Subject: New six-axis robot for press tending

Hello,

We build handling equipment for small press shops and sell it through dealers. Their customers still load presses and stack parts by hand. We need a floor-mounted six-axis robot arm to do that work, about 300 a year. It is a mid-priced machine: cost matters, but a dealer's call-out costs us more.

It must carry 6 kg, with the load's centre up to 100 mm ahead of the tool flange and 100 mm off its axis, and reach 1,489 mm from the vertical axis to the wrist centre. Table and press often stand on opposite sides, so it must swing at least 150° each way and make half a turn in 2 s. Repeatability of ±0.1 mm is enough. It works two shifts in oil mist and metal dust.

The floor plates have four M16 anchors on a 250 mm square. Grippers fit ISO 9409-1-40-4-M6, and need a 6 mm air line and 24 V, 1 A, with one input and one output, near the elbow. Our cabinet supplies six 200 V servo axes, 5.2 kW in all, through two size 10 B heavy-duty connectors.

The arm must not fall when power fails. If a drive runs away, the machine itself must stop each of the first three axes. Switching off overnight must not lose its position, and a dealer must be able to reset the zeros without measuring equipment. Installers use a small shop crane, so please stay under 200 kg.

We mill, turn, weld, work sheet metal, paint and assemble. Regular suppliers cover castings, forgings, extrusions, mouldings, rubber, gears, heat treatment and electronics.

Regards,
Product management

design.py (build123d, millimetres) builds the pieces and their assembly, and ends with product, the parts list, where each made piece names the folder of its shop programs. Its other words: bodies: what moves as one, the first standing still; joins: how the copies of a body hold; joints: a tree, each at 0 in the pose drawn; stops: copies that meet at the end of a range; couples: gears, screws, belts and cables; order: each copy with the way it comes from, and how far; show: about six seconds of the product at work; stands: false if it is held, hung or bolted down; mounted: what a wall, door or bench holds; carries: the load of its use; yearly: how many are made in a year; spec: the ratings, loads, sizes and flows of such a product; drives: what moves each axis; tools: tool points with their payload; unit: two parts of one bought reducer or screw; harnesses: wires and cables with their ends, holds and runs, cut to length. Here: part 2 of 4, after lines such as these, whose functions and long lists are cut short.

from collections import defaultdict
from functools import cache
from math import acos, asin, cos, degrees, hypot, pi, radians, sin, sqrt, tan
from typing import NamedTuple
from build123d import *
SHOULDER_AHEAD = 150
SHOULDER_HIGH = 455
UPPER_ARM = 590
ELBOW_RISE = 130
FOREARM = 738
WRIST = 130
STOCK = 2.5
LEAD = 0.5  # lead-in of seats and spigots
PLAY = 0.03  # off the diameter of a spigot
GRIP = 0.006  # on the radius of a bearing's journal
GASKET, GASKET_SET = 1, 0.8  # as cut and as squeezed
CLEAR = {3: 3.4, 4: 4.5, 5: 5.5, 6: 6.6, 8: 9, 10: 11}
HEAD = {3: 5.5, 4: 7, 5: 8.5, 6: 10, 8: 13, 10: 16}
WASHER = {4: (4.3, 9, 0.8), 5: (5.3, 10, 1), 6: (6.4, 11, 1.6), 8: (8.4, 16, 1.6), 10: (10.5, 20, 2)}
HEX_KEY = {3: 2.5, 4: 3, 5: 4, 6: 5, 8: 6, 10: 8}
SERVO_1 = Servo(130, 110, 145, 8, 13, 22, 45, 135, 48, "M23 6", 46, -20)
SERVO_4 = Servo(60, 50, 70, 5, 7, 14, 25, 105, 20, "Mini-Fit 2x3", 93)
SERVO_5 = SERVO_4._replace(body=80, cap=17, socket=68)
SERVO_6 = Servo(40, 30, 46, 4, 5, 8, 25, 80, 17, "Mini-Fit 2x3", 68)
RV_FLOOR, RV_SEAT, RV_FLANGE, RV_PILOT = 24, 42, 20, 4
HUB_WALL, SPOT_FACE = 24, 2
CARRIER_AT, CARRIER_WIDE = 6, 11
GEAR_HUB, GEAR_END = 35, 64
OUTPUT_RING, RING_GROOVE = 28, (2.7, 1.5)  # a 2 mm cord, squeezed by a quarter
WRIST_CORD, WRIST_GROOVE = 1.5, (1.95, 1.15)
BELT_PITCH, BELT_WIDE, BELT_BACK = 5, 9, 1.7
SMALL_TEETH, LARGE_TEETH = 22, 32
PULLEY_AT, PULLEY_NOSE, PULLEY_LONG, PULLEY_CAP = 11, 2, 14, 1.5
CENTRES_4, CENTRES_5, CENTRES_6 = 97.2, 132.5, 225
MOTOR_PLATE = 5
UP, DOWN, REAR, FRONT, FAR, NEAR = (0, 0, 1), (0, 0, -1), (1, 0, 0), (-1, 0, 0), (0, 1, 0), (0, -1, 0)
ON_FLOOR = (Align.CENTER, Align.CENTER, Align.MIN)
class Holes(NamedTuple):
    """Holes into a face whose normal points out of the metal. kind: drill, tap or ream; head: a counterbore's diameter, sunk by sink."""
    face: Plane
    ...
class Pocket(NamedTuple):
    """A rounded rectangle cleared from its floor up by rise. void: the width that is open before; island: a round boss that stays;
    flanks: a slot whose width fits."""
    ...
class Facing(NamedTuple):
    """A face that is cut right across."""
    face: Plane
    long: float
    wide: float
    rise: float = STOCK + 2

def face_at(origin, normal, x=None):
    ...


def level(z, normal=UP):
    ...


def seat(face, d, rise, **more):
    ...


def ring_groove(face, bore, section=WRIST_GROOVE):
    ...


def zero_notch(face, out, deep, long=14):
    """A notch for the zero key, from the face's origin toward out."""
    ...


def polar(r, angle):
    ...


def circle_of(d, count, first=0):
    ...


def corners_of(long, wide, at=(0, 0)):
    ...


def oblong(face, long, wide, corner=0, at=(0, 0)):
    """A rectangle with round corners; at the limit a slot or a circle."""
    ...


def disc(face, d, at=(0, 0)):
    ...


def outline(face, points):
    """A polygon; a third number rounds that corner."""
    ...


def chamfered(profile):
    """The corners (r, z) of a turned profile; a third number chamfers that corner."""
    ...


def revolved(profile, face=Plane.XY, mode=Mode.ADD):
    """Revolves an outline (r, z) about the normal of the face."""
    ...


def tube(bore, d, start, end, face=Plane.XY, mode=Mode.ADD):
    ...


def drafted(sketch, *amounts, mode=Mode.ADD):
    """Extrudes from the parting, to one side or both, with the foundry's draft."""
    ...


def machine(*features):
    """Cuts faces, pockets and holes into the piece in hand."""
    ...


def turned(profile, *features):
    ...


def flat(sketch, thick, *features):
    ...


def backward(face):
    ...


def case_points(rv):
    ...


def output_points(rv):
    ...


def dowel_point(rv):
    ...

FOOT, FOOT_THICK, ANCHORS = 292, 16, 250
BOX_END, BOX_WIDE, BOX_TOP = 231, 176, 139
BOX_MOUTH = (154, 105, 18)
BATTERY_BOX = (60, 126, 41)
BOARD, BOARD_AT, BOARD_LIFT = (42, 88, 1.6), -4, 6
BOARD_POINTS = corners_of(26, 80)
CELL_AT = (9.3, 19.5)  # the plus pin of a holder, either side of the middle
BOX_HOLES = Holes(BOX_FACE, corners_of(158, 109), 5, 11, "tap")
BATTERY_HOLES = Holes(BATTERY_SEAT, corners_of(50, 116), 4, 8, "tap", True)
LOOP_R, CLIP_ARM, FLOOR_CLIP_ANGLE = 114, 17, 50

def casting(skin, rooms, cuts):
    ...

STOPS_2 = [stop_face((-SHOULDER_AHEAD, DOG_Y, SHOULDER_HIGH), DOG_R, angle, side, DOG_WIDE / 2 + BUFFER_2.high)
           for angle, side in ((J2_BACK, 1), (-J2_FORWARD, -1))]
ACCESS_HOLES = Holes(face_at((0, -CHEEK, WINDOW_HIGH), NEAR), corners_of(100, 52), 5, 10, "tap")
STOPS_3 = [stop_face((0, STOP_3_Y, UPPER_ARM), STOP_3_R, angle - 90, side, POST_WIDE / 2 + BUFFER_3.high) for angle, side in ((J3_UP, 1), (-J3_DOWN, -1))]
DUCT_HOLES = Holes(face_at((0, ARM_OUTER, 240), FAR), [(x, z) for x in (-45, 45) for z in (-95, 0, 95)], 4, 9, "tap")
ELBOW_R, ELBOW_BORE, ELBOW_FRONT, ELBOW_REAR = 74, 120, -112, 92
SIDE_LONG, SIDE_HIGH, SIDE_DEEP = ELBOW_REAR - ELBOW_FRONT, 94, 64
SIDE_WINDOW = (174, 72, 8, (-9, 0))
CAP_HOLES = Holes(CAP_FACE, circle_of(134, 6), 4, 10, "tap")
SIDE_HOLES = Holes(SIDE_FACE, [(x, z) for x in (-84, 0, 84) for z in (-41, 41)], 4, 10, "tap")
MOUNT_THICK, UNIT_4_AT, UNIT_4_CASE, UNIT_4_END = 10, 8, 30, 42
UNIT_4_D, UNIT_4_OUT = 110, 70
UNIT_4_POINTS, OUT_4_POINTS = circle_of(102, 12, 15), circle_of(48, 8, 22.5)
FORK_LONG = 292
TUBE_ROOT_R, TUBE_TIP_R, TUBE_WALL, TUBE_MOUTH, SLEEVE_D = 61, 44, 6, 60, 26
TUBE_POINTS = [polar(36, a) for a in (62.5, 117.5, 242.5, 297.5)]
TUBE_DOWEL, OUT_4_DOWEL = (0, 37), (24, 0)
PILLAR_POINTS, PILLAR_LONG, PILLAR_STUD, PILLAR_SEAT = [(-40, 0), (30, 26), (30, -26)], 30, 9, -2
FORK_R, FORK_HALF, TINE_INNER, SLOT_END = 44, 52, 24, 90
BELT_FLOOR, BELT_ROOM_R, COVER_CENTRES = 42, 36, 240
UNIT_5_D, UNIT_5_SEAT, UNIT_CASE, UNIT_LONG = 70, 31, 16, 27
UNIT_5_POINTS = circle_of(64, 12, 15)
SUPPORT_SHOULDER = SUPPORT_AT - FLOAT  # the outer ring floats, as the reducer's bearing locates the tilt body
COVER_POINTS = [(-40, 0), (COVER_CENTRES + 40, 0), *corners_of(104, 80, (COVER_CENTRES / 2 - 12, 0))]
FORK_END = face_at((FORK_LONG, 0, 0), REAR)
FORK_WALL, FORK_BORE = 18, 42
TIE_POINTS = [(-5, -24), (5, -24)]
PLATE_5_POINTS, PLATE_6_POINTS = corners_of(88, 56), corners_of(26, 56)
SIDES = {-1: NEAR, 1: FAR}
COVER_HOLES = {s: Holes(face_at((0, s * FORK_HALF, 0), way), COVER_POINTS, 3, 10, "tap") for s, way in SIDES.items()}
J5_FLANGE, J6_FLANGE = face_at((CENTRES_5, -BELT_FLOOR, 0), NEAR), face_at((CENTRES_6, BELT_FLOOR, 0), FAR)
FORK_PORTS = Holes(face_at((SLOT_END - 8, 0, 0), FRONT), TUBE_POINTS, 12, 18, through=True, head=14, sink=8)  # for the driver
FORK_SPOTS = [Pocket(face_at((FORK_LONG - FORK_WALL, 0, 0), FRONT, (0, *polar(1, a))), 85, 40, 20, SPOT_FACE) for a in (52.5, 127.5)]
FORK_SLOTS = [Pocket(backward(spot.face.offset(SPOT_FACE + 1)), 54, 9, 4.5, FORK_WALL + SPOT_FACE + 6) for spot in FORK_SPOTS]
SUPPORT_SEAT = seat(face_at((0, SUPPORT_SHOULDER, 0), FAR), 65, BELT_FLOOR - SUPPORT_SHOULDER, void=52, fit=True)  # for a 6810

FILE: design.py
FORK_CUTS = [
    *[Facing(face_at((FORK_LONG / 2 - 22, s * FORK_HALF, 0), way), FORK_LONG + FORK_R + 14, 2 * FORK_R + 6) for s, way in SIDES.items()],
    *[Pocket(face_at((COVER_CENTRES / 2, s * BELT_FLOOR, 0), way), COVER_CENTRES + 2 * BELT_ROOM_R, 2 * BELT_ROOM_R, BELT_ROOM_R,
             FORK_HALF - BELT_FLOOR) for s, way in SIDES.items()],
    *COVER_HOLES.values(),
    seat(face_at((0, -UNIT_5_SEAT, 0), NEAR), UNIT_5_D, BELT_FLOOR - UNIT_5_SEAT, void=52, fit=True),
    seat(face_at((0, 3 - TINE_INNER, 0), NEAR), 57, UNIT_5_SEAT - TINE_INNER + 3, void=52),
    Holes(face_at((0, -UNIT_5_SEAT, 0), NEAR), UNIT_5_POINTS, 3, UNIT_5_SEAT - TINE_INNER, "tap", True),
    SUPPORT_SEAT,
    seat(face_at((0, TINE_INNER - 3, 0), FAR), 61, SUPPORT_SHOULDER - TINE_INNER + 3, void=52),
    Holes(J5_FLANGE, PLATE_5_POINTS[1:3], 4, 11, "tap"), Holes(J5_FLANGE, PLATE_5_POINTS[::3], 4, 8, "tap", True),
    Holes(J6_FLANGE, PLATE_6_POINTS, 4, 8, "tap", True),
    *[Pocket(face_at((SLOT_END - 80, 0, 0), way).offset(-0.5), 160, 2 * TINE_INNER, 10, FORK_R + 2, void=2 * TINE_INNER - 4) for way in (UP, DOWN)],
    seat(FORK_END.offset(5), 130, STOCK + 2, void=FORK_BORE), seat(FORK_END, 130, 5, island=TUBE_MOUTH - 0.1),
    Holes(FORK_END, TUBE_POINTS, CLEAR[6], FORK_WALL, through=True), Holes(FORK_END, [(0, -TUBE_DOWEL[1])], 6, 8, "ream"),
    Holes(FORK_END.offset(5), TIE_POINTS, 3, 8, "tap"), FORK_PORTS, *FORK_SLOTS,
    zero_notch(face_at((-FORK_R - 0.5, TINE_INNER - 5, 0), FRONT), FAR, 3.5, 18)]


@cache
def fork_skin():
    end = FORK_LONG + 5 + STOCK + 1
    with BuildPart() as skin:
        with BuildSketch(Plane.XZ, mode=Mode.PRIVATE) as side_view:
            Circle(FORK_R + 0.5)
            Rectangle(end, 2 * FORK_R + 1, align=(Align.MIN, Align.CENTER))
        drafted(side_view.sketch, FORK_HALF + STOCK, -FORK_HALF - STOCK)
        revolved([(FORK_R - 1, 12), (FORK_R - 0.5, 0), (FORK_R + 6, -3, 8), (76, -26), (76, 12)], face_at(FORK_END.origin, REAR, UP),
                 Mode.SUBTRACT)  # runs out into the tube
    return skin.part


@cache
def fork_room():
    """The slot between the tines, the motors' chamber with its windows, and the belts' rooms."""
    with BuildPart() as room:
        extrude(oblong(level(0), 160, 2 * TINE_INNER - 4, 10, (SLOT_END - 82, 0)), FORK_R + 2, both=True)
        extrude(disc(Plane.XZ, 52), FORK_HALF + STOCK, both=True)
        extrude(oblong(face_at((SLOT_END + 8, 0, 0), REAR), 68, 76, 5), FORK_LONG - FORK_WALL - SPOT_FACE - SLOT_END - 8)
        window = [(SLOT_END + 8, 32, 4), (CENTRES_5 + 34, 32, 3), (CENTRES_5 + 34, 22, 3), (CENTRES_6 + 35, 22, 4)]
        extrude(outline(Plane.XZ, [*window, *[(x, -z, r) for x, z, r in window[::-1]]]), FORK_HALF + STOCK, both=True)
        extrude(disc(FORK_END.offset(10), FORK_BORE), -FORK_WALL - 14)
        for s, way in SIDES.items():
            r = BELT_ROOM_R - STOCK
            extrude(oblong(face_at((COVER_CENTRES / 2, s * (BELT_FLOOR + STOCK), 0), way), COVER_CENTRES + 2 * r, 2 * r, r), FORK_HALF - BELT_FLOOR)
    return room.part


def make_wrist_fork():
    return casting(fork_skin(), fork_room(), [*FORK_CUTS, *FORK_SPOTS])


# ---------------------------------------------------------------- covers; their joint face is z = 0
COVER_WALL, LOW_FOOT, HIGH_FOOT = 4, 7, 26
WRIST_COVER_DEEP, CAP_DEEP = 25, 50


def scallops(holes, spine, foot, deep):
    """Screw holes, each with a scallop for the head that opens away from the cover's spine (from x, to x)."""
    wide, cuts = HEAD[holes.d] + 1.5, []
    for x, y in holes.points:
        out = Vector(x - min(max(x, spine[0]), spine[1]), y, 0).normalized()
        cuts.append(Pocket(Plane(Vector(x, y, foot) + 4 * out, x_dir=out, z_dir=UP), wide + 8, wide, wide / 2, deep - foot))
    return [*cuts, Holes(level(0, DOWN), holes.points, CLEAR[holes.d], foot, through=True)]


WRIST_COVER_CUTS = [Facing(face_at((COVER_CENTRES / 2, 0, 0), DOWN), COVER_CENTRES + 2 * FORK_R + 4, 2 * FORK_R + 4),
                    *scallops(COVER_HOLES[1], (0, COVER_CENTRES), LOW_FOOT, WRIST_COVER_DEEP)]
SIDE_COVER_CUTS = [Facing(level(0, DOWN), SIDE_LONG + 4, SIDE_HIGH + 4), *scallops(SIDE_HOLES, (-SIDE_LONG, SIDE_LONG), HIGH_FOOT, SIDE_DEEP)]
REAR_CAP_CUTS = [Facing(level(0, DOWN), 2 * ELBOW_R + 4, 2 * ELBOW_R + 4), *scallops(CAP_HOLES, (0, 0), HIGH_FOOT, CAP_DEEP)]
BATTERY_COVER_CUTS = [Facing(level(0, DOWN), BATTERY_BOX[0] + 4, BATTERY_BOX[1] + 4),
                      *[Pocket(face_at((*at, HIGH_FOOT), UP), 20, 20, 4, BATTERY_BOX[2] - HIGH_FOOT)
                        for at in corners_of(BATTERY_BOX[0] + 2, BATTERY_BOX[1] + 2)],
                      Holes(level(0, DOWN), BATTERY_HOLES.points, CLEAR[4], HIGH_FOOT, through=True)]


def cup(long, wide, corner, deep, taper, edge, at=(0, 0)):
    """A drafted block with a rounded crown, from the cast joint face up."""
    with BuildPart() as block:
        extrude(oblong(level(-STOCK), long, wide, corner, at), deep + STOCK, taper=taper)
        fillet(block.edges().group_by(Axis.Z)[-1], edge)
    return block.part


@cache
def wrist_cover_blank():
    middle, r = (COVER_CENTRES / 2, 0), FORK_R
    with BuildPart() as skin:
        extrude(oblong(level(-STOCK), COVER_CENTRES + 2 * r, 2 * r, r, middle), STOCK + LOW_FOOT, taper=2)
        extrude(skin.faces().sort_by(Axis.Z)[-1], WRIST_COVER_DEEP - LOW_FOOT, taper=28)
        fillet(skin.edges().group_by(Axis.Z)[-1], 4)
    inner = BELT_ROOM_R + 1
    return skin.part, cup(COVER_CENTRES + 2 * inner, 2 * inner, inner, WRIST_COVER_DEEP - COVER_WALL, 15, 4, middle)


@cache
def side_cover_blank():
    with BuildPart() as room:
        add(cup(SIDE_LONG - 10, SIDE_HIGH - 10, 8, SIDE_DEEP - COVER_WALL, 3, 3))
        for point in SIDE_HOLES.points:
            extrude(oblong(level(-STOCK), 16, 16, 7, point), SIDE_DEEP, mode=Mode.SUBTRACT)
    return cup(SIDE_LONG, SIDE_HIGH, 7, SIDE_DEEP, 3, 3), room.part


@cache
def rear_cap_blank():
    with BuildPart() as room:
        add(cup(*[2 * ELBOW_R - 10] * 2, ELBOW_R - 5, CAP_DEEP - COVER_WALL, 5, 3))
        for point in CAP_HOLES.points:
            extrude(disc(level(-STOCK), 18, point), CAP_DEEP, mode=Mode.SUBTRACT)
    return cup(2 * ELBOW_R, 2 * ELBOW_R, ELBOW_R, CAP_DEEP, 5, 3), room.part


@cache
def battery_cover_blank():
    long, wide, deep = BATTERY_BOX
    with BuildPart() as room:
        add(cup(long - 2 * COVER_WALL, wide - 2 * COVER_WALL, 5, deep - COVER_WALL, 1.5, 3))
        for point in BATTERY_HOLES.points:
            extrude(disc(level(-STOCK), 16, point), deep, mode=Mode.SUBTRACT)
    return cup(long, wide, 5, deep, 1.5, 2), room.part


def make_wrist_cover():
    return casting(*wrist_cover_blank(), WRIST_COVER_CUTS)


def make_side_cover():
    return casting(*side_cover_blank(), SIDE_COVER_CUTS)


def make_rear_cap():
    return casting(*rear_cap_blank(), REAR_CAP_CUTS)


def make_battery_cover():
    return casting(*battery_cover_blank(), BATTERY_COVER_CUTS)


# ---------------------------------------------------------------- tilt body and J6; z runs from the wrist centre to the flange, y along J5
TILT_R, TILT_HALF, TILT_NOSE, TILT_BORE, TILT_FLOOR, GEAR_ROOM = 34, 23, 87, 26, 8, 36
UNIT_5_OUT, UNIT_5_BORE = 44, 51
UNIT_6_D, UNIT_6_OUT, UNIT_6_BORE, UNIT_6_AT = 62, 32, 44, TILT_NOSE + 3
OUT_5_POINTS, OUT_6_POINTS, TRUNNION_POINTS = circle_of(27, 8, 22.5), circle_of(17.5, 6), circle_of(43, 6)
UNIT_6_POINTS = [polar(28, a) for a in (-36, 0, 36, 144, 180, 216)]
OUT_5_DOWEL, OUT_6_DOWEL, SMALL_DOWEL = (15, 0), (0, 10.5), (3, 8)
UNIT_5_RING, UNIT_6_RING, OUT_5_RING, TRUNNION_RING = 53, 46, 36, 33.5  # bores of the O-rings
SEAL_5, CROSS_SEAL = (10, 19, 4), (8, 16, 5)
MITRE_TEETH, MITRE_BACK = 20, 20  # module 1
SMALL_BEARING, BEARING_LIP = (8, 16, 5), 1.1  # F688
KEY = (2, 8, 1.2)  # DIN 6885: square, length, depth in the shaft
KEYSEAT = KEY[0] - 0.02  # P9
TILT_FLATS = [Pocket(face_at((0, s * TILT_HALF, TILT_NOSE - 4 - 66), way), 76, 132, 10, TILT_R - TILT_HALF) for s, way in SIDES.items()]
GREASE_6_POINTS = circle_of(37, 2)
TILT_PILOT = face_at((0, 3 - TILT_HALF, 0), NEAR)
TILT_CUTS = [*TILT_FLATS, seat(TILT_PILOT, UNIT_5_OUT, 3, fit=True),
             seat(face_at((0, 8 - TILT_HALF, 0), FAR), GEAR_ROOM, 2 * TILT_HALF - 8, fit=True),
             Holes(TILT_PILOT, OUT_5_POINTS, CLEAR[4], 5, through=True), Holes(TILT_PILOT, [(0, 0)], SMALL_BEARING[1], 5, "ream", True),
             Holes(face_at((0, TILT_HALF, 0), FAR), TRUNNION_POINTS, 3, 7, "tap"), Holes(level(TILT_NOSE), UNIT_6_POINTS, 3, 8, "tap"),
             Holes(TILT_PILOT, [OUT_5_DOWEL], SMALL_DOWEL[0], 5, "ream", True),
             ring_groove(TILT_PILOT, OUT_5_RING), ring_groove(level(TILT_NOSE), UNIT_6_RING), Holes(level(TILT_NOSE), GREASE_6_POINTS, 4, 16),
             zero_notch(face_at((0, TILT_HALF, FORK_R - 5), FAR), UP, 2, 20),
             zero_notch(face_at((0, TILT_R - 5, TILT_NOSE), UP), FAR, 4.5)]
# Filler and vent of the mitre gears' room, and of the J6 reducer's
TILT_PORTS = [face_at((way[0] * TILT_R, 0, z), way) for z in (0, TILT_NOSE - 17) for way in (REAR, FRONT)]
TILT_GREASE = [hole for face in TILT_PORTS for hole in (Holes(face, [(0, 0)], 5, 17.5), Holes(face, [(0, 0)], 8, 11, "tap"))]
INPUT_COVER_PROFILE = [(8, -6), (13, -6, LEAD), (13, -4), (UNIT_5_D / 2, -4, LEAD), (UNIT_5_D / 2, 0), ((UNIT_5_BORE - PLAY) / 2, 0),
                       ((UNIT_5_BORE - PLAY) / 2, 2, LEAD), (13, 2), (13, 3.3), (SEAL_5[1] / 2, 3.3, LEAD),
                       (SEAL_5[1] / 2, -1 - BEARING_LIP), (8, -1 - BEARING_LIP, 0.3)]
INPUT_COVER_PORTS = Holes(level(-4, DOWN), circle_of(43, 2, 90), 4, 6, "tap", True)  # filler and vent of the J5 reducer
INPUT_COVER_CUTS = [Holes(level(-4, DOWN), UNIT_5_POINTS, CLEAR[3], 4, through=True), INPUT_COVER_PORTS]
TRUNNION_PROFILE = [(11, -5.5), ((GEAR_ROOM - PLAY) / 2, -5.5, LEAD), ((GEAR_ROOM - PLAY) / 2, 0), (25 + GRIP, 0, LEAD), (25 + GRIP, 11), (27, 11),
                    (27, 14, LEAD), (13, 14),
                    (13, 27 - BEARING_LIP, LEAD), (8, 27 - BEARING_LIP, 0.3), (8, BEARING_LIP - 2, 0.3), (11, BEARING_LIP - 2)]
TRUNNION_GROOVE = seat(level(-4), GEAR_ROOM + 1, 2, island=GEAR_ROOM - 2 * WRIST_GROOVE[1])
TRUNNION_CUTS = [Holes(level(14), TRUNNION_POINTS, CLEAR[3], 14, through=True)]
SPACER_PROFILE = [(4.05, 0), (5.25, 0, 0.3), (5.25, 12.7, 0.3), (4.05, 12.7)]  # from J5's wave generator to the inner bearing, less 0.2
QUILL_START = MITRE_BACK + 1 + BEARING_LIP
QUILL_PROFILE = [(8, QUILL_START, 0.3), ((TILT_BORE - PLAY) / 2, QUILL_START, LEAD), ((TILT_BORE - PLAY) / 2, TILT_NOSE), (UNIT_6_D / 2, TILT_NOSE),
                 (UNIT_6_D / 2, UNIT_6_AT),
                 ((UNIT_6_BORE - PLAY) / 2, UNIT_6_AT), ((UNIT_6_BORE - PLAY) / 2, UNIT_6_AT + 2, LEAD), (12, UNIT_6_AT + 2),
                 (12, UNIT_6_AT - BEARING_LIP), (8, UNIT_6_AT - BEARING_LIP, 0.3)]
QUILL_CUTS = [Holes(level(UNIT_6_AT), UNIT_6_POINTS, CLEAR[3], 3, through=True), Holes(level(UNIT_6_AT + 2), GREASE_6_POINTS, 4, 5, through=True)]
# Tool face to ISO 9409-1-40-4-M6: 50 h8 outside, 25 H7 recess, 6 H7 dowel hole.
FLANGE_SEAT, FLANGE_FLOOR = UNIT_6_AT + UNIT_LONG, WRIST - 10
FLANGE_PROFILE = [(0, FLANGE_SEAT), (UNIT_6_OUT / 2, FLANGE_SEAT), (UNIT_6_OUT / 2, FLANGE_SEAT - 3, LEAD), (25, FLANGE_SEAT - 3, LEAD),
                  (25, WRIST, LEAD),
                  (12.5, WRIST, LEAD), (12.5, FLANGE_FLOOR), (0, FLANGE_FLOOR)]
FLANGE_CUTS = [Holes(level(WRIST), circle_of(40, 4, 45), 6, 9, "tap"), Holes(level(WRIST), [(20, 0)], 6, 7, "ream"),
               Holes(level(FLANGE_FLOOR), OUT_6_POINTS, CLEAR[4], FLANGE_FLOOR - FLANGE_SEAT, through=True),
               Holes(face_at((*OUT_6_DOWEL, FLANGE_SEAT), DOWN), [(0, 0)], SMALL_DOWEL[0], FLANGE_FLOOR - FLANGE_SEAT, "ream", True),
               zero_notch(face_at((0, 20, FLANGE_SEAT - 3), DOWN), FAR, 4)]


class Shaft(NamedTuple):
    """A wrist shaft: its profile, its keyseats (diameter, middle), and the thread in its end."""
    profile: list
    keys: list
    tapped: bool

    def cuts(self):
        seats = [Pocket(key_floor(*at), KEY[1], KEYSEAT, KEYSEAT / 2, KEY[2]) for at in self.keys]
        return seats + [Holes(level(SHAFT_END), [(0, 0)], 3, 8, "tap")] * self.tapped


def key_floor(d, z):
    return face_at((d / 2 - KEY[2], 0, z), REAR, UP)


SHAFT_END, PULLEY_KEY, MITRE_KEY, SET_SCREW_AT = PULLEY_LONG - 0.3, (8, 8), 14.5, 15.5
JOURNAL, HUB_SEAT = 4.002, 3.99  # 8 k5 and 8 f7
PULLEY_Y = BELT_FLOOR + PULLEY_AT
J5_SHAFT = Shaft([(0, -37), (JOURNAL, -37, LEAD), (JOURNAL, -10), (5, -10), (5, -5, 0.3), (JOURNAL, -5), (JOURNAL, SHAFT_END, LEAD), (0, SHAFT_END)],
                 [PULLEY_KEY, (8, -14.5)], True)
CROSS_SHAFT = Shaft([(0, -45), (3, -45, LEAD), (3, -31.8), (JOURNAL, -31.8, 0.3), (JOURNAL, -3), (5, -3), (5, 0), (HUB_SEAT, 0),
                     (HUB_SEAT, SHAFT_END, LEAD), (0, SHAFT_END)],
                    [PULLEY_KEY, (6, MITRE_KEY - PULLEY_Y)], True)
J6_SHAFT = Shaft([(0, 8), (3, 8, LEAD), (3, 21.2), (JOURNAL, 21.2, 0.3), (JOURNAL, UNIT_6_AT), (5, UNIT_6_AT), (5, UNIT_6_AT + 4),
                  (HUB_SEAT, UNIT_6_AT + 4),
                  (HUB_SEAT, UNIT_6_AT + 15.5, LEAD), (0, UNIT_6_AT + 15.5)], [(8, UNIT_6_AT + 8.5), (6, MITRE_KEY)], False)
CLIP_GROOVE = seat(level(UNIT_6_AT + 13), 10, 0.8, island=6)  # for DIN 6799 6


def make_tilt_body():
    with BuildPart() as piece:
        Sphere(TILT_R, arc_size2=0, align=(Align.CENTER, Align.CENTER, Align.MAX))
        Cylinder(TILT_R, TILT_NOSE, align=ON_FLOOR)
        machine(seat(level(TILT_FLOOR), TILT_BORE, TILT_NOSE - TILT_FLOOR, fit=True), *TILT_CUTS, *TILT_GREASE)
    return piece.part


def make_input_cover():
    return turned(INPUT_COVER_PROFILE, *INPUT_COVER_CUTS)


def make_trunnion():
    return turned(TRUNNION_PROFILE, TRUNNION_GROOVE, *TRUNNION_CUTS)


def make_bearing_sleeve():
    return turned(QUILL_PROFILE, *QUILL_CUTS)


def make_tool_flange():
    return turned(FLANGE_PROFILE, *FLANGE_CUTS)


def make_j5_shaft():
    return turned(J5_SHAFT.profile, *J5_SHAFT.cuts())


def make_cross_shaft():
    return turned(CROSS_SHAFT.profile, *CROSS_SHAFT.cuts())


def make_j6_shaft():
    return turned(J6_SHAFT.profile, CLIP_GROOVE, *J6_SHAFT.cuts())


def make_thrust_spacer():
    return turned(SPACER_PROFILE)


# ---------------------------------------------------------------- pulleys for HTD 5M belts
GROOVE_R, GROOVE_DEEP, GROOVE_FLARE, TIP_ROUND = 1.6, 2.2, 8, 0.5  # HTD 5M groove
TEETH_FROM = PULLEY_NOSE + 1.2
KEYWAYS = {6: (2, 4), 8: (2, 5), 14: (5, 9.3), 22: (6, 13.8)}  # DIN 6885, by bore: width, and reach from the axis
WAVE_4_D, WAVE_4_BORE, WAVE_4_END = 40, 28, -6
WAVE_4_POINTS = circle_of(34, 4, 45)
MOTOR_4_AT = PILLAR_SEAT - PILLAR_LONG - MOTOR_PLATE
HUB_4_FLOOR = WAVE_4_END - MOTOR_4_AT - PULLEY_AT


def tip_radius(teeth):
    return teeth * BELT_PITCH / (2 * pi) - 0.57


def pulley_profile(bore):
    tip, nose = tip_radius(SMALL_TEETH), 6 if bore == 8 else 11
    return [(bore / 2, 0), (nose, 0), (nose, PULLEY_NOSE), (19, PULLEY_NOSE), (19, TEETH_FROM), (tip, TEETH_FROM), (tip, PULLEY_LONG),
            (bore / 2, PULLEY_LONG, 0.3)]


LARGE_PULLEY_PROFILE = [(WAVE_4_BORE / 2, 0), (27.5, 0), (27.5, TEETH_FROM), (tip_radius(LARGE_TEETH), TEETH_FROM),
                        (tip_radius(LARGE_TEETH), PULLEY_LONG + 1),
                        (22, PULLEY_LONG + 1), (22, HUB_4_FLOOR + 2), (WAVE_4_D / 2, HUB_4_FLOOR + 2, LEAD), (WAVE_4_D / 2, HUB_4_FLOOR),
                        (WAVE_4_BORE / 2, HUB_4_FLOOR)]
LARGE_PULLEY_CUTS = [Holes(level(HUB_4_FLOOR), WAVE_4_POINTS, CLEAR[3], HUB_4_FLOOR, through=True)]


def groove_side(teeth, inset=0.0):
    """One side of the groove that lies on +x: its bottom, both ends of its flank, and where the tip's radius runs out. inset: off the metal."""
    tip, across, along = tip_radius(teeth), Vector(polar(1, 90 + GROOVE_FLARE)), Vector(polar(1, GROOVE_FLARE))
    centre = Vector(tip - GROOVE_DEEP + GROOVE_R, 0)
    beside = centre + across * (GROOVE_R + TIP_ROUND)
    corner = beside + along * (sqrt((tip - TIP_ROUND) ** 2 - beside.dot(across) ** 2) - beside.dot(along))
    points = (centre - Vector(GROOVE_R - inset, 0), centre + across * (GROOVE_R - inset), corner - across * (TIP_ROUND + inset),
              corner + corner.normalized() * (TIP_ROUND + inset))
    return [(p.X, p.Y) for p in points]


def pulley(profile, teeth, bore=0, cuts=()):
    bottom, low, high, land = groove_side(teeth)
    with BuildSketch() as groove:
        with BuildLine():
            RadiusArc(bottom, low, GROOVE_R)
            Line(low, high)
            RadiusArc(high, land, -TIP_ROUND)
            Polyline(land, (land[0] + 1, land[1]), (land[0] + 1, 0))
            mirror(about=Plane.XZ)
        make_face()
    with BuildPart() as piece:
        revolved(chamfered(profile))
        with BuildSketch(level(TEETH_FROM)), PolarLocations(0, teeth):
            add(groove.sketch)
        extrude(amount=PULLEY_LONG, dir=UP, mode=Mode.SUBTRACT)
        if bore:
            keyway(bore, 0, PULLEY_LONG)
        machine(*cuts)
    return piece.part


def keyway(bore, start, end):
    wide, reach = KEYWAYS[bore]
    extrude(oblong(level(start), reach, wide, 0, (reach / 2, 0)), end - start, mode=Mode.SUBTRACT)


def make_motor_pulley():
    return pulley(pulley_profile(14), SMALL_TEETH, 14)


def make_wrist_pulley():
    return pulley(pulley_profile(8), SMALL_TEETH, 8)


def make_j4_pulley():
    return pulley(LARGE_PULLEY_PROFILE, LARGE_TEETH, cuts=LARGE_PULLEY_CUTS)


def make_pulley_cap():
    return flat(disc(Plane.XY, 38), PULLEY_CAP, through(PULLEY_CAP, [(0, 0)], CLEAR[3]))


# ---------------------------------------------------------------- sheet pieces
PANEL, LID = 4, 2
CONNECTORS, CONNECTOR_CUTOUT, CONNECTOR_SCREWS = [(-42, 0), (42, 0)], (35, 66), (32, 83)  # size 10 B housings
AIR_INLET = (0, -32)
BELT_TAKE_UP = 3


class Bracket(NamedTuple):
    """An angle: the foot lies on z = 0 toward -x, the web's outer face is x = 0. clip: the thread (y, z) for a cable clip."""
    thick: float
    wide: float
    high: float
    screw: int
    pitch: float
    clip: tuple | None


BRACKET_BACK = 15
SHOULDER_BRACKET = Bracket(5, 40, 98, 5, 20, (0, 75))
ELBOW_BRACKET = Bracket(3, 48, 84, 5, 20, (CLIP_ARM, 75))
TIE_BRACKET = Bracket(1.5, 18, 30, 3, 10, None)


def through(thick, points, d, kind="drill"):
    return Holes(level(thick), points, d, thick, kind, True)


def window(thick, long, wide, corner, at=(0, 0)):
    return Pocket(face_at((*at, 0), UP), long, wide, corner, thick)


def motor_taps(servo):
    return through(MOTOR_PLATE, circle_of(servo.circle, 4, 45), servo.screw, "tap")


CONNECTOR_TAPS = [through(PANEL, [p for at in CONNECTORS for p in corners_of(*CONNECTOR_SCREWS, at)], 4, "tap"),
                  through(PANEL, [AIR_INLET], 14, "tap")]
PLATE_4_TAPS = [motor_taps(SERVO_4), through(MOTOR_PLATE, [(CENTRES_4 + x, -y) for x, y in TIE_POINTS], 3, "tap")]
PLATE_4_POINTS = [(CENTRES_4 + x, y) for x, y in PILLAR_POINTS]


def make_connector_plate():
    return flat(oblong(Plane.XY, BOX_WIDE - 4, BOX_TOP - FOOT_THICK, 4), PANEL, through(PANEL, BOX_HOLES.points, CLEAR[5]),
                *[window(PANEL, *CONNECTOR_CUTOUT, 2, at) for at in CONNECTORS], *CONNECTOR_TAPS)


def make_access_plate():
    return flat(oblong(Plane.XY, 130, 80, 6), LID, through(LID, ACCESS_HOLES.points, CLEAR[5]))


def make_duct_cover():
    return flat(oblong(Plane.XY, 104, 212, 8), LID, through(LID, DUCT_HOLES.points, CLEAR[4]))


def motor_plate(sketch, servo, slots, screw, *more):
    return flat(sketch, MOTOR_PLATE, through(MOTOR_PLATE, [(0, 0)], servo.pilot + 0.3),
                *[window(MOTOR_PLATE, CLEAR[screw] + BELT_TAKE_UP, CLEAR[screw], CLEAR[screw] / 2, at) for at in slots], *more)


def make_j4_motor_plate():
    return motor_plate(oblong(Plane.XY, 170, 66, 8, (53, 0)), SERVO_4, PLATE_4_POINTS, 5, through(MOTOR_PLATE, [(CENTRES_4, 0)], 28), *PLATE_4_TAPS)


def make_j5_motor_plate():
    return motor_plate(oblong(Plane.XY, 104, 70, 5), SERVO_5, PLATE_5_POINTS, 4, motor_taps(SERVO_5))


def make_j6_motor_plate():
    return motor_plate(oblong(Plane.XY, 44, 69, 7), SERVO_6, PLATE_6_POINTS, 4, motor_taps(SERVO_6))


def bracket_foot(b):
    return max(BRACKET_BACK + 1.4 * b.screw, 5.2 * b.thick)


def bracket_holes(b):
    foot = through(b.thick, [(-BRACKET_BACK, s * b.pitch / 2) for s in (1, -1)], CLEAR[b.screw])
    return [foot, Holes(face_at((0, 0, 0), REAR), [b.clip], 5, b.thick, "tap", True)] if b.clip else [foot]


def bracket(b):
    foot = bracket_foot(b)
    with BuildPart() as piece:
        section = [(-foot, 0), (0, 0, 2 * b.thick), (0, b.high), (-b.thick, b.high), (-b.thick, b.thick, b.thick), (-foot, b.thick)]
        extrude(outline(Plane.XZ, section), b.wide / 2, both=True)
        machine(*bracket_holes(b))
    return piece.part


def make_shoulder_bracket():
    return bracket(SHOULDER_BRACKET)


def make_elbow_bracket():
    return bracket(ELBOW_BRACKET)


def make_tie_bracket():
    return bracket(TIE_BRACKET)


def gasket(sketch, opening, points, screw):
    with BuildPart() as piece:
        extrude(sketch, GASKET)
        machine(opening)
        with Locations(*points):
            Cylinder(CLEAR[screw] / 2, GASKET, align=ON_FLOOR, mode=Mode.SUBTRACT)
    return piece.part


def make_box_gasket():
    return gasket(oblong(Plane.XY, BOX_WIDE - 4, BOX_TOP - FOOT_THICK, 4), window(GASKET, *BOX_MOUTH), BOX_HOLES.points, 5)


def make_side_gasket():
    return gasket(oblong(Plane.XY, SIDE_LONG, SIDE_HIGH, 7), window(GASKET, SIDE_LONG - 12, SIDE_WINDOW[1], 8), SIDE_HOLES.points, 4)


def make_cap_gasket():
    return gasket(disc(Plane.XY, 2 * ELBOW_R), seat(Plane.XY, ELBOW_BORE + 4, GASKET), CAP_HOLES.points, 4)

def make_wrist_gasket():
    middle, r = (COVER_CENTRES / 2, 0), FORK_R
    return gasket(oblong(Plane.XY, COVER_CENTRES + 2 * r, 2 * r, r, middle),
                  window(GASKET, COVER_CENTRES + 2 * BELT_ROOM_R, 2 * BELT_ROOM_R, BELT_ROOM_R, middle), COVER_POINTS, 3)


def make_battery_gasket():
    long, wide, _ = BATTERY_BOX
    return gasket(oblong(Plane.XY, long, wide, 5), window(GASKET, long - 2 * COVER_WALL, wide - 2 * COVER_WALL, 16), BATTERY_HOLES.points, 4)


def make_battery_board():
    pegs = [(side * CELL_AT[0] + x, CELL_AT[1] - y) for side in (1, -1) for x, y in ((6, 2.75), (-6, 49.2))]  # of Keystone 2460 holders
    return flat(oblong(Plane.XY, *BOARD[:2]), BOARD[2], through(BOARD[2], BOARD_POINTS, 3.2), through(BOARD[2], pegs, 2.65))


# ---------------------------------------------------------------- bought: servo motors
ENCODER_D, SOCKET_HIGH = 86, 16
ROUND_SOCKETS = {"M23 6": (27, 36), "M17 6": (21, 32), "M12 8": (15, 24)}  # barrel and flange
FLAT_SOCKETS = {"Mini-Fit 2x3": (14.1, 9.9, 9.5), "Micro-Fit 2x4": (13.2, 7.2, 6.5)}  # the mouth, and its depth


def stator_long(s):
    return round(0.68 * s.body)


def servo_section(s, z, scalloped=True):
    with BuildSketch(level(z)) as section:
        Rectangle(s.frame, s.frame)
        Circle(s.circle / 2 + 1.25 * s.screw, mode=Mode.INTERSECT)
        if scalloped:
            room = HEAD[s.screw] / 2 + s.frame / 40
            with Locations(*corners_of(*[s.circle / sqrt(2) + 4 * room] * 2)):
                RectangleRounded(6 * room, 6 * room, room, mode=Mode.SUBTRACT)
    return section.sketch


def sockets(s):
    """Mouth and kind of the power socket and of the encoder's. Neither plug fits the other's."""
    if s.frame > 100:
        return ((face_at((s.frame / 2 + SOCKET_HIGH, s.aside, -s.socket), REAR), s.plug),
                (face_at((ENCODER_D / 2 + SOCKET_HIGH, -8, 20 - s.body - s.cap), REAR), "M12 8"))
    return tuple((face_at((s.frame / 2 + 6.5, y, -s.socket), UP, FAR), plug) for y, plug in ((-8.5, s.plug), (8.5, "Micro-Fit 2x4")))


def socket_parts(s):
    """The parts of the motor that carry the two sockets."""
    return "motor" if s.socket < stator_long(s) else "brake", "encoder" if s.frame > 100 else "brake"


def add_sockets(s, part):
    for (mouth, plug), carrier in zip(sockets(s), socket_parts(s)):
        if carrier == part and plug in ROUND_SOCKETS:
            d, flange = ROUND_SOCKETS[plug]
            extrude(oblong(mouth.offset(-SOCKET_HIGH - 8), flange, flange, 3), 13)
            tube(d - 3, d, -12, 0, mouth)
            tube(0, d - 6, -12, -0.5, mouth)
        elif carrier == part:
            long, wide, deep = FLAT_SOCKETS[plug]
            extrude(oblong(mouth, 17, 13), s.socket - s.body)
            extrude(oblong(mouth, long, wide), -deep, mode=Mode.SUBTRACT)


def make_motor(s):
    with BuildPart() as piece:
        extrude(servo_section(s, 0, False), -s.flange)
        extrude(servo_section(s, 0), -stator_long(s))
        revolved(chamfered([(0, 0), ((s.pilot - PLAY) / 2, 0), ((s.pilot - PLAY) / 2, s.screw / 2 + 1, LEAD), (0, s.screw / 2 + 1)]))
        tube(0, s.shaft + 3.1, -s.body, 10, mode=Mode.SUBTRACT)
        tube(0, s.frame / 2 + 1, 4 - stator_long(s), -s.flange, mode=Mode.SUBTRACT)
        machine(Holes(Plane.XY, circle_of(s.circle, 4, 45), CLEAR[s.screw], s.flange))
        add_sockets(s, "motor")
    return piece.part


def make_brake(s):
    with BuildPart() as piece:
        extrude(servo_section(s, -stator_long(s)), stator_long(s) - s.body)
        chamfer(piece.edges().group_by(Axis.Z)[0], s.frame / 80)
        tube(0, s.shaft + 3.1, -s.body, 0, mode=Mode.SUBTRACT)
        tube(0, 0.6 * s.frame + 1, 7.7 - s.body, 11.3 - s.body, mode=Mode.SUBTRACT)
        add_sockets(s, "brake")
        if s.frame > 100:  # the sunk heads of its tie screws
            for at in circle_of(s.frame - 14, 4, 27):
                tube(7, 9, -3, 0, face_at((*at, -s.body), DOWN), Mode.SUBTRACT)
                tube(0, 3, -2, 0, face_at((*at, -s.body), DOWN), Mode.SUBTRACT)
        if "brake" not in socket_parts(s):  # lid over the brake's terminals
            extrude(oblong(face_at((s.frame / 2, 10, 23 - s.body), REAR), 34, 34, 4), 5)
    return piece.part


def make_encoder(s):
    with BuildPart() as piece:
        extrude(disc(level(-s.body), min(ENCODER_D, s.frame - 5)), -s.cap)
        fillet(piece.edges().group_by(Axis.Z)[0], 2)
        tube(0, min(ENCODER_D, s.frame - 5) - 6, 3 - s.body - s.cap, -s.body, mode=Mode.SUBTRACT)
        add_sockets(s, "encoder")
    return piece.part


def make_rotor(s):
    """Shaft with key, magnet core, brake disc and encoder disc."""
    journal, shoulder = s.shaft / 2 + 1.5, 7 if s.frame > 100 else PULLEY_AT
    wide, reach = KEYWAYS[s.shaft]
    with BuildPart() as piece:
        revolved(chamfered([(0, -s.body - 8), (journal, -s.body - 8), (journal, shoulder), (s.shaft / 2, shoulder),
                            (s.shaft / 2, s.reach - 0.3, LEAD), (0, s.reach - 0.3)]))
        tube(0, s.frame / 2, 4.2 - stator_long(s), -s.flange - 0.2)
        tube(0, 0.6 * s.frame, 8 - s.body, 11 - s.body)
        tube(0, 0.45 * s.frame, -s.body - 8, -s.body - 7)
        extrude(oblong(face_at((0, 0, (shoulder + s.reach) / 2), REAR, UP), s.reach - shoulder - 4, wide, wide / 2), reach - 0.2)
        machine(rotor_end(s))
    return piece.part


def rotor_end(s):
    d = 6 if s.frame > 100 else 3
    return Holes(level(s.reach - 0.3), [(0, 0)], d, 3 * d, "tap")


# ---------------------------------------------------------------- bought: reducers and gears
def rv_taps(rv):
    return Holes(level(rv.end), output_points(rv), rv.out_screw, 18, "tap")


def race(r, start, end, gap=0.0):
    """The output's side of a main bearing: a ridge that runs in the case."""
    return [(r + gap, start - gap), (r + 2 + gap, start - gap), (r + 2 + gap, end + gap), (r + gap, end + gap)]


def make_rv_case(rv):
    spigot, bore, top = (rv.spigot - PLAY) / 2, rv.output / 2 + 0.05, RV_SEAT + RV_FLANGE
    with BuildPart() as piece:
        revolved(chamfered([(bore, RV_FLOOR + 2), (spigot, RV_FLOOR + 2, 1), (spigot, RV_SEAT), (rv.outside / 2, RV_SEAT), (rv.outside / 2, top, 1),
                            (spigot, top),
                            (spigot, rv.end - 8, 1), (bore, rv.end - 8), *race(rv.output / 2, 40, 72, 0.05)[::-1]]))
        tube(rv.spigot - 3, rv.spigot + 1, RV_SEAT - 7.4, RV_SEAT - 4.6, mode=Mode.SUBTRACT)
        machine(Holes(level(top), case_points(rv), CLEAR[rv.screw], RV_FLANGE))
    return piece.part


def make_rv_output(rv):
    r = (rv.output - PLAY) / 2
    with BuildPart() as piece:
        revolved(chamfered([(GEAR_HUB / 2 + 1, RV_FLOOR + 3), (r, RV_FLOOR + 3), *race(r, 40, 72), (r, rv.end, LEAD), (11, rv.end), (11, 49),
                            (GEAR_HUB / 2 + 1, 49)]))
        machine(rv_taps(rv), Holes(level(rv.end), [dowel_point(rv)], 6, 8))
    return piece.part


def make_input_gear(rv):
    end = GEAR_END + rv.neck
    with BuildPart() as piece:
        revolved(chamfered([(11, 7), (GEAR_HUB / 2, 7), (GEAR_HUB / 2, end - 16, 1.5), (10.5, end - 16), (10.5, end, LEAD), (3.3, end),
                            (3.3, SERVO_1.reach), (11, SERVO_1.reach)]))
        with BuildSketch(level(end)), PolarLocations(9, 12):
            Polygon((-1.9, -0.5), (1.6, -2.1), (1.6, 2.1), (-1.9, 0.5), align=None)
        extrude(amount=-13, mode=Mode.SUBTRACT)
        keyway(22, 7, SERVO_1.reach - 1)
    return piece.part


OUT_4_TAPS = Holes(level(UNIT_4_END), OUT_4_POINTS, 6, 12, "tap")
WAVE_4_TAPS = Holes(level(WAVE_4_END, DOWN), WAVE_4_POINTS, 3, 9, "tap")
OUT_5_TAPS = Holes(level(UNIT_LONG), OUT_5_POINTS, 4, 9, "tap")
OUT_6_TAPS = Holes(level(UNIT_LONG), OUT_6_POINTS, 4, 9, "tap")
MITRE_TAP = Holes(face_at((8, 0, SET_SCREW_AT), REAR), [(0, 0)], 3, 4.5, "tap")
PILLAR_TAP = Holes(level(PILLAR_LONG), [(0, 0)], 5, 12, "tap")


def make_j4_case():
    with BuildPart() as piece:
        r = (UNIT_4_D - PLAY) / 2
        revolved(chamfered([(WAVE_4_D / 2 + 0.05, UNIT_4_AT), (r, UNIT_4_AT, LEAD), (r, UNIT_4_CASE, LEAD), (41.05, UNIT_4_CASE),
                            *race(41, 19, 26, 0.05)[::-1],
                            (41.05, 13), (WAVE_4_D / 2 + 0.05, 13)]))
        machine(Holes(level(UNIT_4_CASE), UNIT_4_POINTS, CLEAR[4], UNIT_4_CASE))
    return piece.part


def make_j4_output():
    r = (UNIT_4_OUT - PLAY) / 2
    return turned([(31.5, 14), (41, 14), *race(41, 19, 26), (41, 36, LEAD), (r, 36), (r, UNIT_4_END, LEAD), (15, UNIT_4_END), (15, 27), (31.5, 27)],
                  OUT_4_TAPS, Holes(level(UNIT_4_END), [OUT_4_DOWEL], 6, 8))


def make_j4_wave_generator():
    bore, r = WAVE_4_BORE / 2, (WAVE_4_D - PLAY) / 2
    return turned([(bore, WAVE_4_END), (r, WAVE_4_END, LEAD), (r, 13.2), (31, 13.2), (31, 26.8), (bore, 26.8)], WAVE_4_TAPS)


def make_flat_case(d, bore, out, points, ring):
    r = (d - PLAY) / 2
    return turned([(bore / 2, 0), (r, 0, LEAD), (r, UNIT_CASE, LEAD), (r - 7, UNIT_CASE), (r - 7, UNIT_CASE + 6, LEAD),
                   (out / 2 + 0.05, UNIT_CASE + 6),
                   *race(out / 2, 18, 20.5, 0.05)[::-1], (out / 2 + 0.05, UNIT_CASE - 0.5), (bore / 2, UNIT_CASE - 0.5)],
                  through(UNIT_CASE, points, CLEAR[3]), ring_groove(level(0, DOWN), ring))


def make_flexspline(bore, out, hole, taps, dowel):
    cup_r, r = bore / 2 - 0.2, (out - PLAY) / 2
    return turned([(cup_r - 0.8, 3), (cup_r, 3), (cup_r, 15), (r, 15), *race(r, 18, 20.5), (r, UNIT_LONG, LEAD), (hole / 2, UNIT_LONG),
                   (hole / 2, 14), (cup_r - 0.8, 14)], taps, Holes(level(UNIT_LONG), [dowel], SMALL_DOWEL[0], 5.2))


def make_wave_generator(bore):
    with BuildPart() as piece:
        tube(8, bore - 2.4, 4, 13)
        keyway(8, 4, 13)
    return piece.part


def make_mitre_gear(phase):
    """Straight mitre gear, its cone's apex at the origin. The gaps are those of the back cone's spur gear, shrinking toward the apex."""
    cone, lean = MITRE_TEETH / sqrt(2), sqrt(0.5)
    base = cone * cos(radians(20))
    involute = lambda r: tan(acos(min(base / r, 1))) - acos(min(base / r, 1))
    half_gap = lambda r: (pi / 4 + 0.05) / cone - involute(cone) + involute(r)
    flank = [(r * cos(half_gap(r)) - cone, r * sin(half_gap(r))) for r in (cone + h for h in (-1.25, -0.7, -0.3, 0.1, 0.6, 1.2))]
    gap = [*flank, *[(h, -w) for h, w in flank[::-1]]]
    on_cone = lambda along, high: ((along + high) * lean, (along - high) * lean)
    with BuildPart() as piece:
        revolved([(3, 7.8), (6, 7.8), on_cone(0.7 * cone, 0.7), on_cone(cone, 1), on_cone(cone, -2.8), (8, MITRE_BACK), (3, MITRE_BACK)])
        cutter = loft([outline(Plane((f * cone * lean, 0, f * cone * lean), x_dir=(1, 0, -1), z_dir=(1, 0, 1)), [(f * h, f * w) for h, w in gap])
                       for f in (0.6, 1.05)],
                      ruled=True, mode=Mode.PRIVATE)
        add([cutter.rotate(Axis.Z, 360 * (k + phase) / MITRE_TEETH) for k in range(MITRE_TEETH)], mode=Mode.SUBTRACT)
        keyway(6, 7, MITRE_BACK)
        machine(MITRE_TAP)
    return piece.part


def make_belt(centres, teeth):
    """The belt's back, from a small pulley at the origin to the driven one; its teeth aren't drawn."""
    with BuildPart() as piece:
        for grow, mode in ((BELT_BACK, Mode.ADD), (0, Mode.SUBTRACT)):
            small, large = tip_radius(SMALL_TEETH) + grow, tip_radius(teeth) + grow
            lean = asin((large - small) / centres)
            a, b = (-small * sin(lean), small * cos(lean)), (centres - large * sin(lean), large * cos(lean))
            with BuildSketch(level(TEETH_FROM + 0.9)):
                with BuildLine():
                    Line(b, a)
                    ThreePointArc(a, (-small, 0), (a[0], -a[1]))
                    Line((a[0], -a[1]), (b[0], -b[1]))
                    ThreePointArc((b[0], -b[1]), (centres + large, 0), b)
                make_face()
            extrude(amount=BELT_WIDE, mode=mode)
    return piece.part


# ---------------------------------------------------------------- bought: standard parts
def make_screw(d, length, head="cap"):
    """ISO 4762 cap screw, ISO 7380 button screw or ISO 4026 set screw."""
    top = {"cap": d, "button": 0.55 * d, "none": 0}[head]
    crown = {"cap": [(HEAD[d] / 2, 0), (HEAD[d] / 2, d, d / 10)],
             "button": [(0.95 * d, 0), (0.95 * d, 0.08 * d), (0.75 * d, 0.35 * d), (0.4 * d, top)], "none": []}[head]
    with BuildPart() as piece:
        revolved(chamfered([(0, -length), (d / 2, -length, min(0.12 * d, 0.6)), (d / 2, 0), *crown, (0, top)]))
        with BuildSketch(level(top)):
            RegularPolygon((HEX_KEY[d] if head == "cap" else 0.5 * d + 0.5 * (head == "button")) / 2, 6, major_radius=False)
        extrude(amount=-0.55 * (top or d), mode=Mode.SUBTRACT)
    return piece.part


def make_ring(bore, d, wide):
    return turned([(bore / 2, 0), (d / 2, 0), (d / 2, wide), (bore / 2, wide)])


def make_inner_ring(bore, d, wide):
    """The inner ring with its row of balls, which is drawn as a ridge."""
    land, ball = bore / 2 + (d - bore) / 6, d / 2 - (d - bore) / 8
    return turned([(bore / 2, 0, 0.3), (land, 0), (land, 0.3 * wide), (ball, 0.3 * wide), (ball, 0.7 * wide), (land, 0.7 * wide), (land, wide),
                   (bore / 2, wide, 0.3)])


def make_outer_ring(bore, d, wide, lip=0):
    land, ball = d / 2 - (d - bore) / 6, d / 2 - (d - bore) / 8 + 0.02
    side = [(d / 2 + 1, 0), (d / 2 + 1, lip), (d / 2, lip)] if lip else [(d / 2, 0, 0.3)]
    return turned([(land, 0), *side, (d / 2, wide, 0.3), (land, wide), (land, 0.7 * wide + 0.02), (ball, 0.7 * wide + 0.02),
                   (ball, 0.3 * wide - 0.02), (land, 0.3 * wide - 0.02)])


def make_lip_seal(bore, d, wide):
    r, wall = bore / 2, min(1.5, (d - bore) / 9)
    return turned([(r + 1, 0), (d / 2, 0, 0.3), (d / 2, wide, 0.3), (d / 2 - wall, wide), (d / 2 - wall, wall), (r + 1 + wall, wall),
                   (r + 1 + wall, wide - 1), (r + 1, wide - 1), (r, wide - 2), (r, wide - 2.5)])


def make_v_ring(bore, d, wide):
    r = bore / 2
    return turned([(r, 0), (r + 4.5, 0), (r + 4.5, 3.5), (r + 1.5, 4.2), (d / 2, wide - 0.6), (d / 2, wide), (d / 2 - 1.2, wide), (r, 5.5)])


def make_o_ring(bore, cord=2):
    with BuildPart() as piece:
        Torus((bore + cord) / 2, cord / 2)
    return piece.part


def make_dowel(d, long):
    return turned([(0, 0), (d / 2, 0, d / 10), (d / 2, long, d / 10), (0, long)])


def make_sealing_cap():
    return turned([(0, -4), (5, -4, LEAD), (5, 0), (4.2, 0), (4.2, -3.2), (0, -3.2)])


def make_buffer(b):
    return turned([(0, -b.stud), (b.screw / 2, -b.stud, 0.6), (b.screw / 2, 0), (b.d / 2, 0), (b.d / 2, b.high, 1.5), (0, b.high)])


def hexagon_on_stud(thread, long, flats, high):
    revolved(chamfered([(0, -long), (thread / 2, -long, LEAD), (thread / 2, 0), (0, 0)]))
    extrude(outline(Plane.XY, circle_of(flats / cos(radians(30)), 6, 30)), high)


def make_pillar():
    with BuildPart() as piece:
        hexagon_on_stud(5, PILLAR_STUD, 10, PILLAR_LONG)
        machine(PILLAR_TAP)
    return piece.part


NIPPLE_STUD = 6
ELBOW_MOUTH = face_at((20, 0, 15), REAR)


def make_nipple(lean=0):
    """Grease nipple to DIN 71412, straight or leaning toward +x."""
    head = level(6 if lean else 2).rotated((0, lean, 0))
    with BuildPart() as piece:
        hexagon_on_stud(8, NIPPLE_STUD, 9, 9 if lean else 5)
        revolved([(0, 0), (2.9, 0), (2.9, 6), (2.2, 7), (2.2, 8), (3.25, 9.5), (3.25, 10.5), (2, 12.5), (0, 12.5)], head)
        tube(0, 2, -NIPPLE_STUD, head.origin.Z + 0.5, mode=Mode.SUBTRACT)
    return piece.part


def make_drain_elbow():
    with BuildPart() as piece:
        hexagon_on_stud(8, NIPPLE_STUD, 14, 23)
        tube(0, 13, -20, 0, ELBOW_MOUTH)
        tube(0, 8, -20, 0, ELBOW_MOUTH, Mode.SUBTRACT)
        tube(0, 5, -NIPPLE_STUD, 16, mode=Mode.SUBTRACT)
    return piece.part


def make_blanking_plug(hole):
    r = hole / 2 + 0.2
    return turned([(0, -1), (r - 1.4, -1), (r - 1.4, -6), (r, -6, LEAD), (r, 0), (r + 0.3, 0), (r + 0.3, 0.8), (0, 0.8)])


def make_grommet():
    return turned([(5.5, -9.5, 1), (9.5, -9.5, 1), (9.5, -8), (8, -8), (8, 0), (9.5, 0), (9.5, 1.5), (5.5, 1.5, 1)])


def make_e_clip():
    with BuildPart() as piece:
        tube(6, 12, 0, 0.7)
        extrude(oblong(Plane.XY, 8, 5.26, 0, (4, 0)), 0.7, mode=Mode.SUBTRACT)
    return piece.part


CLIP_WIDE, CLIP_BAND, GLAND_HIGH = 12, 2, 26


def make_clip(bore):
    """Rubber-lined P-clip: its screw at the origin, the bundle along y."""
    with BuildPart() as piece:
        with Locations((CLIP_ARM / 2 - 3, 0, 0)):
            Box(CLIP_ARM + 6, CLIP_WIDE, CLIP_BAND, align=ON_FLOOR)
        tube(bore, bore + 2 * CLIP_BAND - 0.2, -CLIP_WIDE / 2, CLIP_WIDE / 2, face_at((CLIP_ARM, 0, bore / 2 + CLIP_BAND + 0.1), FAR))
        machine(through(CLIP_BAND, [(0, 0)], 5.3))
    return piece.part


TRUNK_D, SLEEVED, BRANCH = 18, 15, 8  # across the bare trunk, the sleeved trunk and a motor's branch
HANGER_DROP = 14


def make_hanger():
    """Rubber-lined hinged clip on a stud; the bundle lies along y."""
    with BuildPart() as piece:
        hexagon_on_stud(6, 9, 10, HANGER_DROP - TRUNK_D / 2 - 0.5)
        tube(TRUNK_D, TRUNK_D + 2 * CLIP_BAND, -8, 8, face_at((0, 0, HANGER_DROP), FAR))
    return piece.part


def make_fitting(thread, long, bore, flats, high):
    """A gland, bulkhead union or panel socket: thread below z = 0, hexagon and nose above."""
    with BuildPart() as piece:
        nose = flats / 2 - 1.5
        revolved(chamfered([(bore / 2, -long, 0.8), (thread / 2, -long, LEAD), (thread / 2, 0), (nose, 0), (nose, high, (nose - bore / 2) / 2),
                            (bore / 2, high, 0.4)]))
        for start, end in ((0, 0.2), (0.4, 0.75))[:1 + (thread > 15)]:
            with BuildSketch(level(start * high)):
                RegularPolygon(flats / 2, 6, major_radius=False)
                Circle(nose - 0.5, mode=Mode.SUBTRACT)
            extrude(amount=(end - start) * high)
    return piece.part


HOUSING_HIGH, HOOD_HIGH, INSERT_BACK = 26, 46, 8


def make_connector_housing():
    with BuildPart() as piece:
        extrude(oblong(Plane.XY, 43, 93, 4), 4)
        extrude(oblong(Plane.XY, 43, 73, 5), HOUSING_HIGH)
        extrude(oblong(Plane.XY, 34, 64, 2), HOUSING_HIGH, mode=Mode.SUBTRACT)
        for side in (1, -1):  # locking levers
            extrude(outline(Plane.YZ, [(side * 29, 13, 3), (side * 38, 13, 3), (side * 44, 36, 2), (side * 44, 48, 2), (side * 36, 48),
                                       (side * 29, 36, 3)]), 23, both=True)
        extrude(oblong(level(HOUSING_HIGH), 43.2, 73.2), 40, mode=Mode.SUBTRACT)
        extrude(oblong(Plane.XY, 34, 64, 2), HOUSING_HIGH, mode=Mode.SUBTRACT)
        machine(Holes(level(60), corners_of(*CONNECTOR_SCREWS), CLEAR[4], 60, head=8, sink=56))
    return piece.part


def make_connector_insert():
    with BuildPart() as piece:
        extrude(oblong(level(-INSERT_BACK), 34, 64, 2), INSERT_BACK + HOUSING_HIGH + 12)
        with Locations(level(-INSERT_BACK, DOWN)), GridLocations(4.6, 7, 6, 7):
            Hole(1.6, 12)
    return piece.part


def make_connector_hood():
    with BuildPart() as piece:
        extrude(oblong(level(HOUSING_HIGH), 43, 73, 5), HOOD_HIGH, taper=1.5)
        fillet(piece.edges().group_by(Axis.Z)[-1], 3)
        extrude(oblong(level(HOUSING_HIGH), 35, 65, 2), HOOD_HIGH - 5, mode=Mode.SUBTRACT)
        tube(0, 20, HOUSING_HIGH, HOUSING_HIGH + HOOD_HIGH, mode=Mode.SUBTRACT)
        with Locations(level(HOUSING_HIGH + HOOD_HIGH)):
            add(make_fitting(25, 5, 16, 32, 28))
    return piece.part


# ---------------------------------------------------------------- where each copy goes, in the order of assembly
PIECES, PLACES, BODIES, JOINS, ORDER = {}, defaultdict(list), defaultdict(list), [], []
SHOULDER = Pos(-SHOULDER_AHEAD, 0, SHOULDER_HIGH)
ELBOW = SHOULDER * Pos(0, 0, UPPER_ARM)
WRIST_CENTRE = ELBOW * Pos(-FOREARM, 0, ELBOW_RISE)


def on(place, face):
    """A piece's face, where it lies in the robot."""
    return Plane((place.location if isinstance(place, Plane) else place) * face.location)


def spots(face, points):
    return [on(face, face_at((*point, 0), UP)) for point in points]


def put(piece, body, *places):
    names = [f"{piece}-{len(PLACES[piece]) + k + 1}" for k in range(len(places))]
    PLACES[piece] += [p.location if isinstance(p, Plane) else p for p in places]
    BODIES[body] += names
    return names


def step(steps, names, face=None, travel=40):
    """The copies come in against the normal of the face."""
    steps.append({"put": names, **({"from": list(face.z_dir), "travel": travel} if face else {})})
    return names


def group(steps, name):
    steps.append({"group": name, "steps": []})
    return steps[-1]["steps"]


def fit(steps, piece, body, face, way=None, travel=40, pressed_in=None):
    name, = step(steps, put(piece, body, face), way or face, travel)
    if pressed_in:
        JOINS.append([name, pressed_in, "press"])
    return name


def bolt(steps, body, face, points, d, length, washer=False, kind="Screw"):
    """Screws whose heads, or washers, bear on the face."""
    if washer:
        step(steps, put(f"Washer M{d}", body, *spots(face, points)), face, 30)
    standard = {"Screw": "ISO4762", "Button screw": "ISO7380", "Set screw": "ISO4026"}[kind]
    PIECES[f"{kind} M{d}x{length}"] = {"bought": f"{standard} M{d}x{length}", "finish": "zinc steel" if kind == "Button screw" else "blackened steel"}
    return step(steps, put(f"{kind} M{d}x{length}", body, *spots(face.offset(WASHER[d][2] if washer else 0), points)), face, length + 10)


def cover(piece, body, face, points, d, length, foot, seal=None, travel=40, kind="Screw"):
    if seal:
        fit(ORDER, seal, body, face.offset((GASKET_SET - GASKET) / 2), travel=travel)
        face = face.offset(GASKET_SET)
    fit(ORDER, piece, body, face, travel=travel)
    bolt(ORDER, body, face.offset(foot), points, d, length, kind=kind)


def bearing(steps, size, face, inner_body, outer_body, housing, shaft, way=None, travel=20):
    inner, outer = step(steps, put(f"Bearing {size} inner", inner_body, face) + put(f"Bearing {size} outer", outer_body, face), way or backward(face),
                        travel)
    JOINS.extend([[outer, housing, "press"], [inner, shaft, "press"]])  # the outer ring is only a push fit in its H7 seat


def spindle(steps, shaft, body, axis, collar, tail, housing, travel):
    """One bearing is pressed against the shaft's collar on the bench, the other once the shaft is in, so that no force goes through the balls."""
    aside = group(steps, shaft)
    name, = step(aside, put(shaft, body, axis))
    bearing(aside, "F688", collar, body, "tilt", housing, name, collar, travel)
    step(steps, [f"@{shaft}"], axis, travel)
    bearing(steps, "F688", tail, body, "tilt", housing, name)


def clip(body, face, bore, length=8):
    """A P-clip with its screw; gives the hold for the harness."""
    name = fit(ORDER, f"Cable clip {bore}", body, face, travel=15)
    screw, = bolt(ORDER, body, face.offset(CLIP_BAND), [(0, 0)], 5, length)
    return {"by": name, "after": screw, "at": list(face.from_local_coords((CLIP_ARM, 0, bore / 2 + CLIP_BAND + 0.1))), "along": list(face.y_dir)}


def motor(steps, n, body, flange):
    step(steps, [*put(f"J{n} motor", body, flange), *put(f"J{n} brake", body, flange), *put(f"J{n} encoder", body, flange),
                 *put(f"J{n} rotor", f"rotor {n}", flange)])


def cycloid(steps, n, rv, flange, housing, case_body, output_body):
    """Seal carrier, lip seal and reducer go into the casting that carries the motor."""
    axis = flange.offset(rv.neck)
    sealed = group(steps, f"J{n} seal")
    carrier = fit(sealed, "Seal carrier", case_body, axis.offset(CARRIER_AT), pressed_in=housing)
    fit(sealed, "Input seal", case_body, axis.offset(CARRIER_AT), backward(axis), 20, carrier)
    step(steps, [f"@J{n} seal"], axis, 50)
    unit = group(steps, f"J{n} reducer")
    _, output = step(unit, put(f"J{n} reducer case", case_body, axis) + put(f"J{n} reducer output", output_body, axis))
    fit(unit, f"O-ring {rv.spigot - 3}", case_body, axis.offset(RV_SEAT - 6), backward(axis), 20)
    fit(unit, "Dowel", output_body, spots(axis.offset(rv.end - 8), [dowel_point(rv)])[0], travel=20, pressed_in=output)
    step(steps, [f"@J{n} reducer"], axis, 70)
    bolt(steps, case_body, axis.offset(RV_SEAT + RV_FLANGE), case_points(rv), rv.screw, 35 if rv.screw == 8 else 30)


def output_ring(steps, rv, flange, body):
    """Lies in the casting's groove, inside the dowel and the screws."""
    fit(steps, f"O-ring {OUTPUT_RING}", body, flange.offset(rv.neck + rv.end + RING_GROOVE[1] / 2), backward(flange), 10)


def earth(body, face, out):
    """An earth screw of its own; gives the end for the harness."""
    fit(ORDER, "Lock washer", body, face)
    return {"on": fit(ORDER, "Earth screw", body, face.offset(1)), "by": "ring M5", "at": list(face.origin), "out": out, "row": list(face.z_dir)}
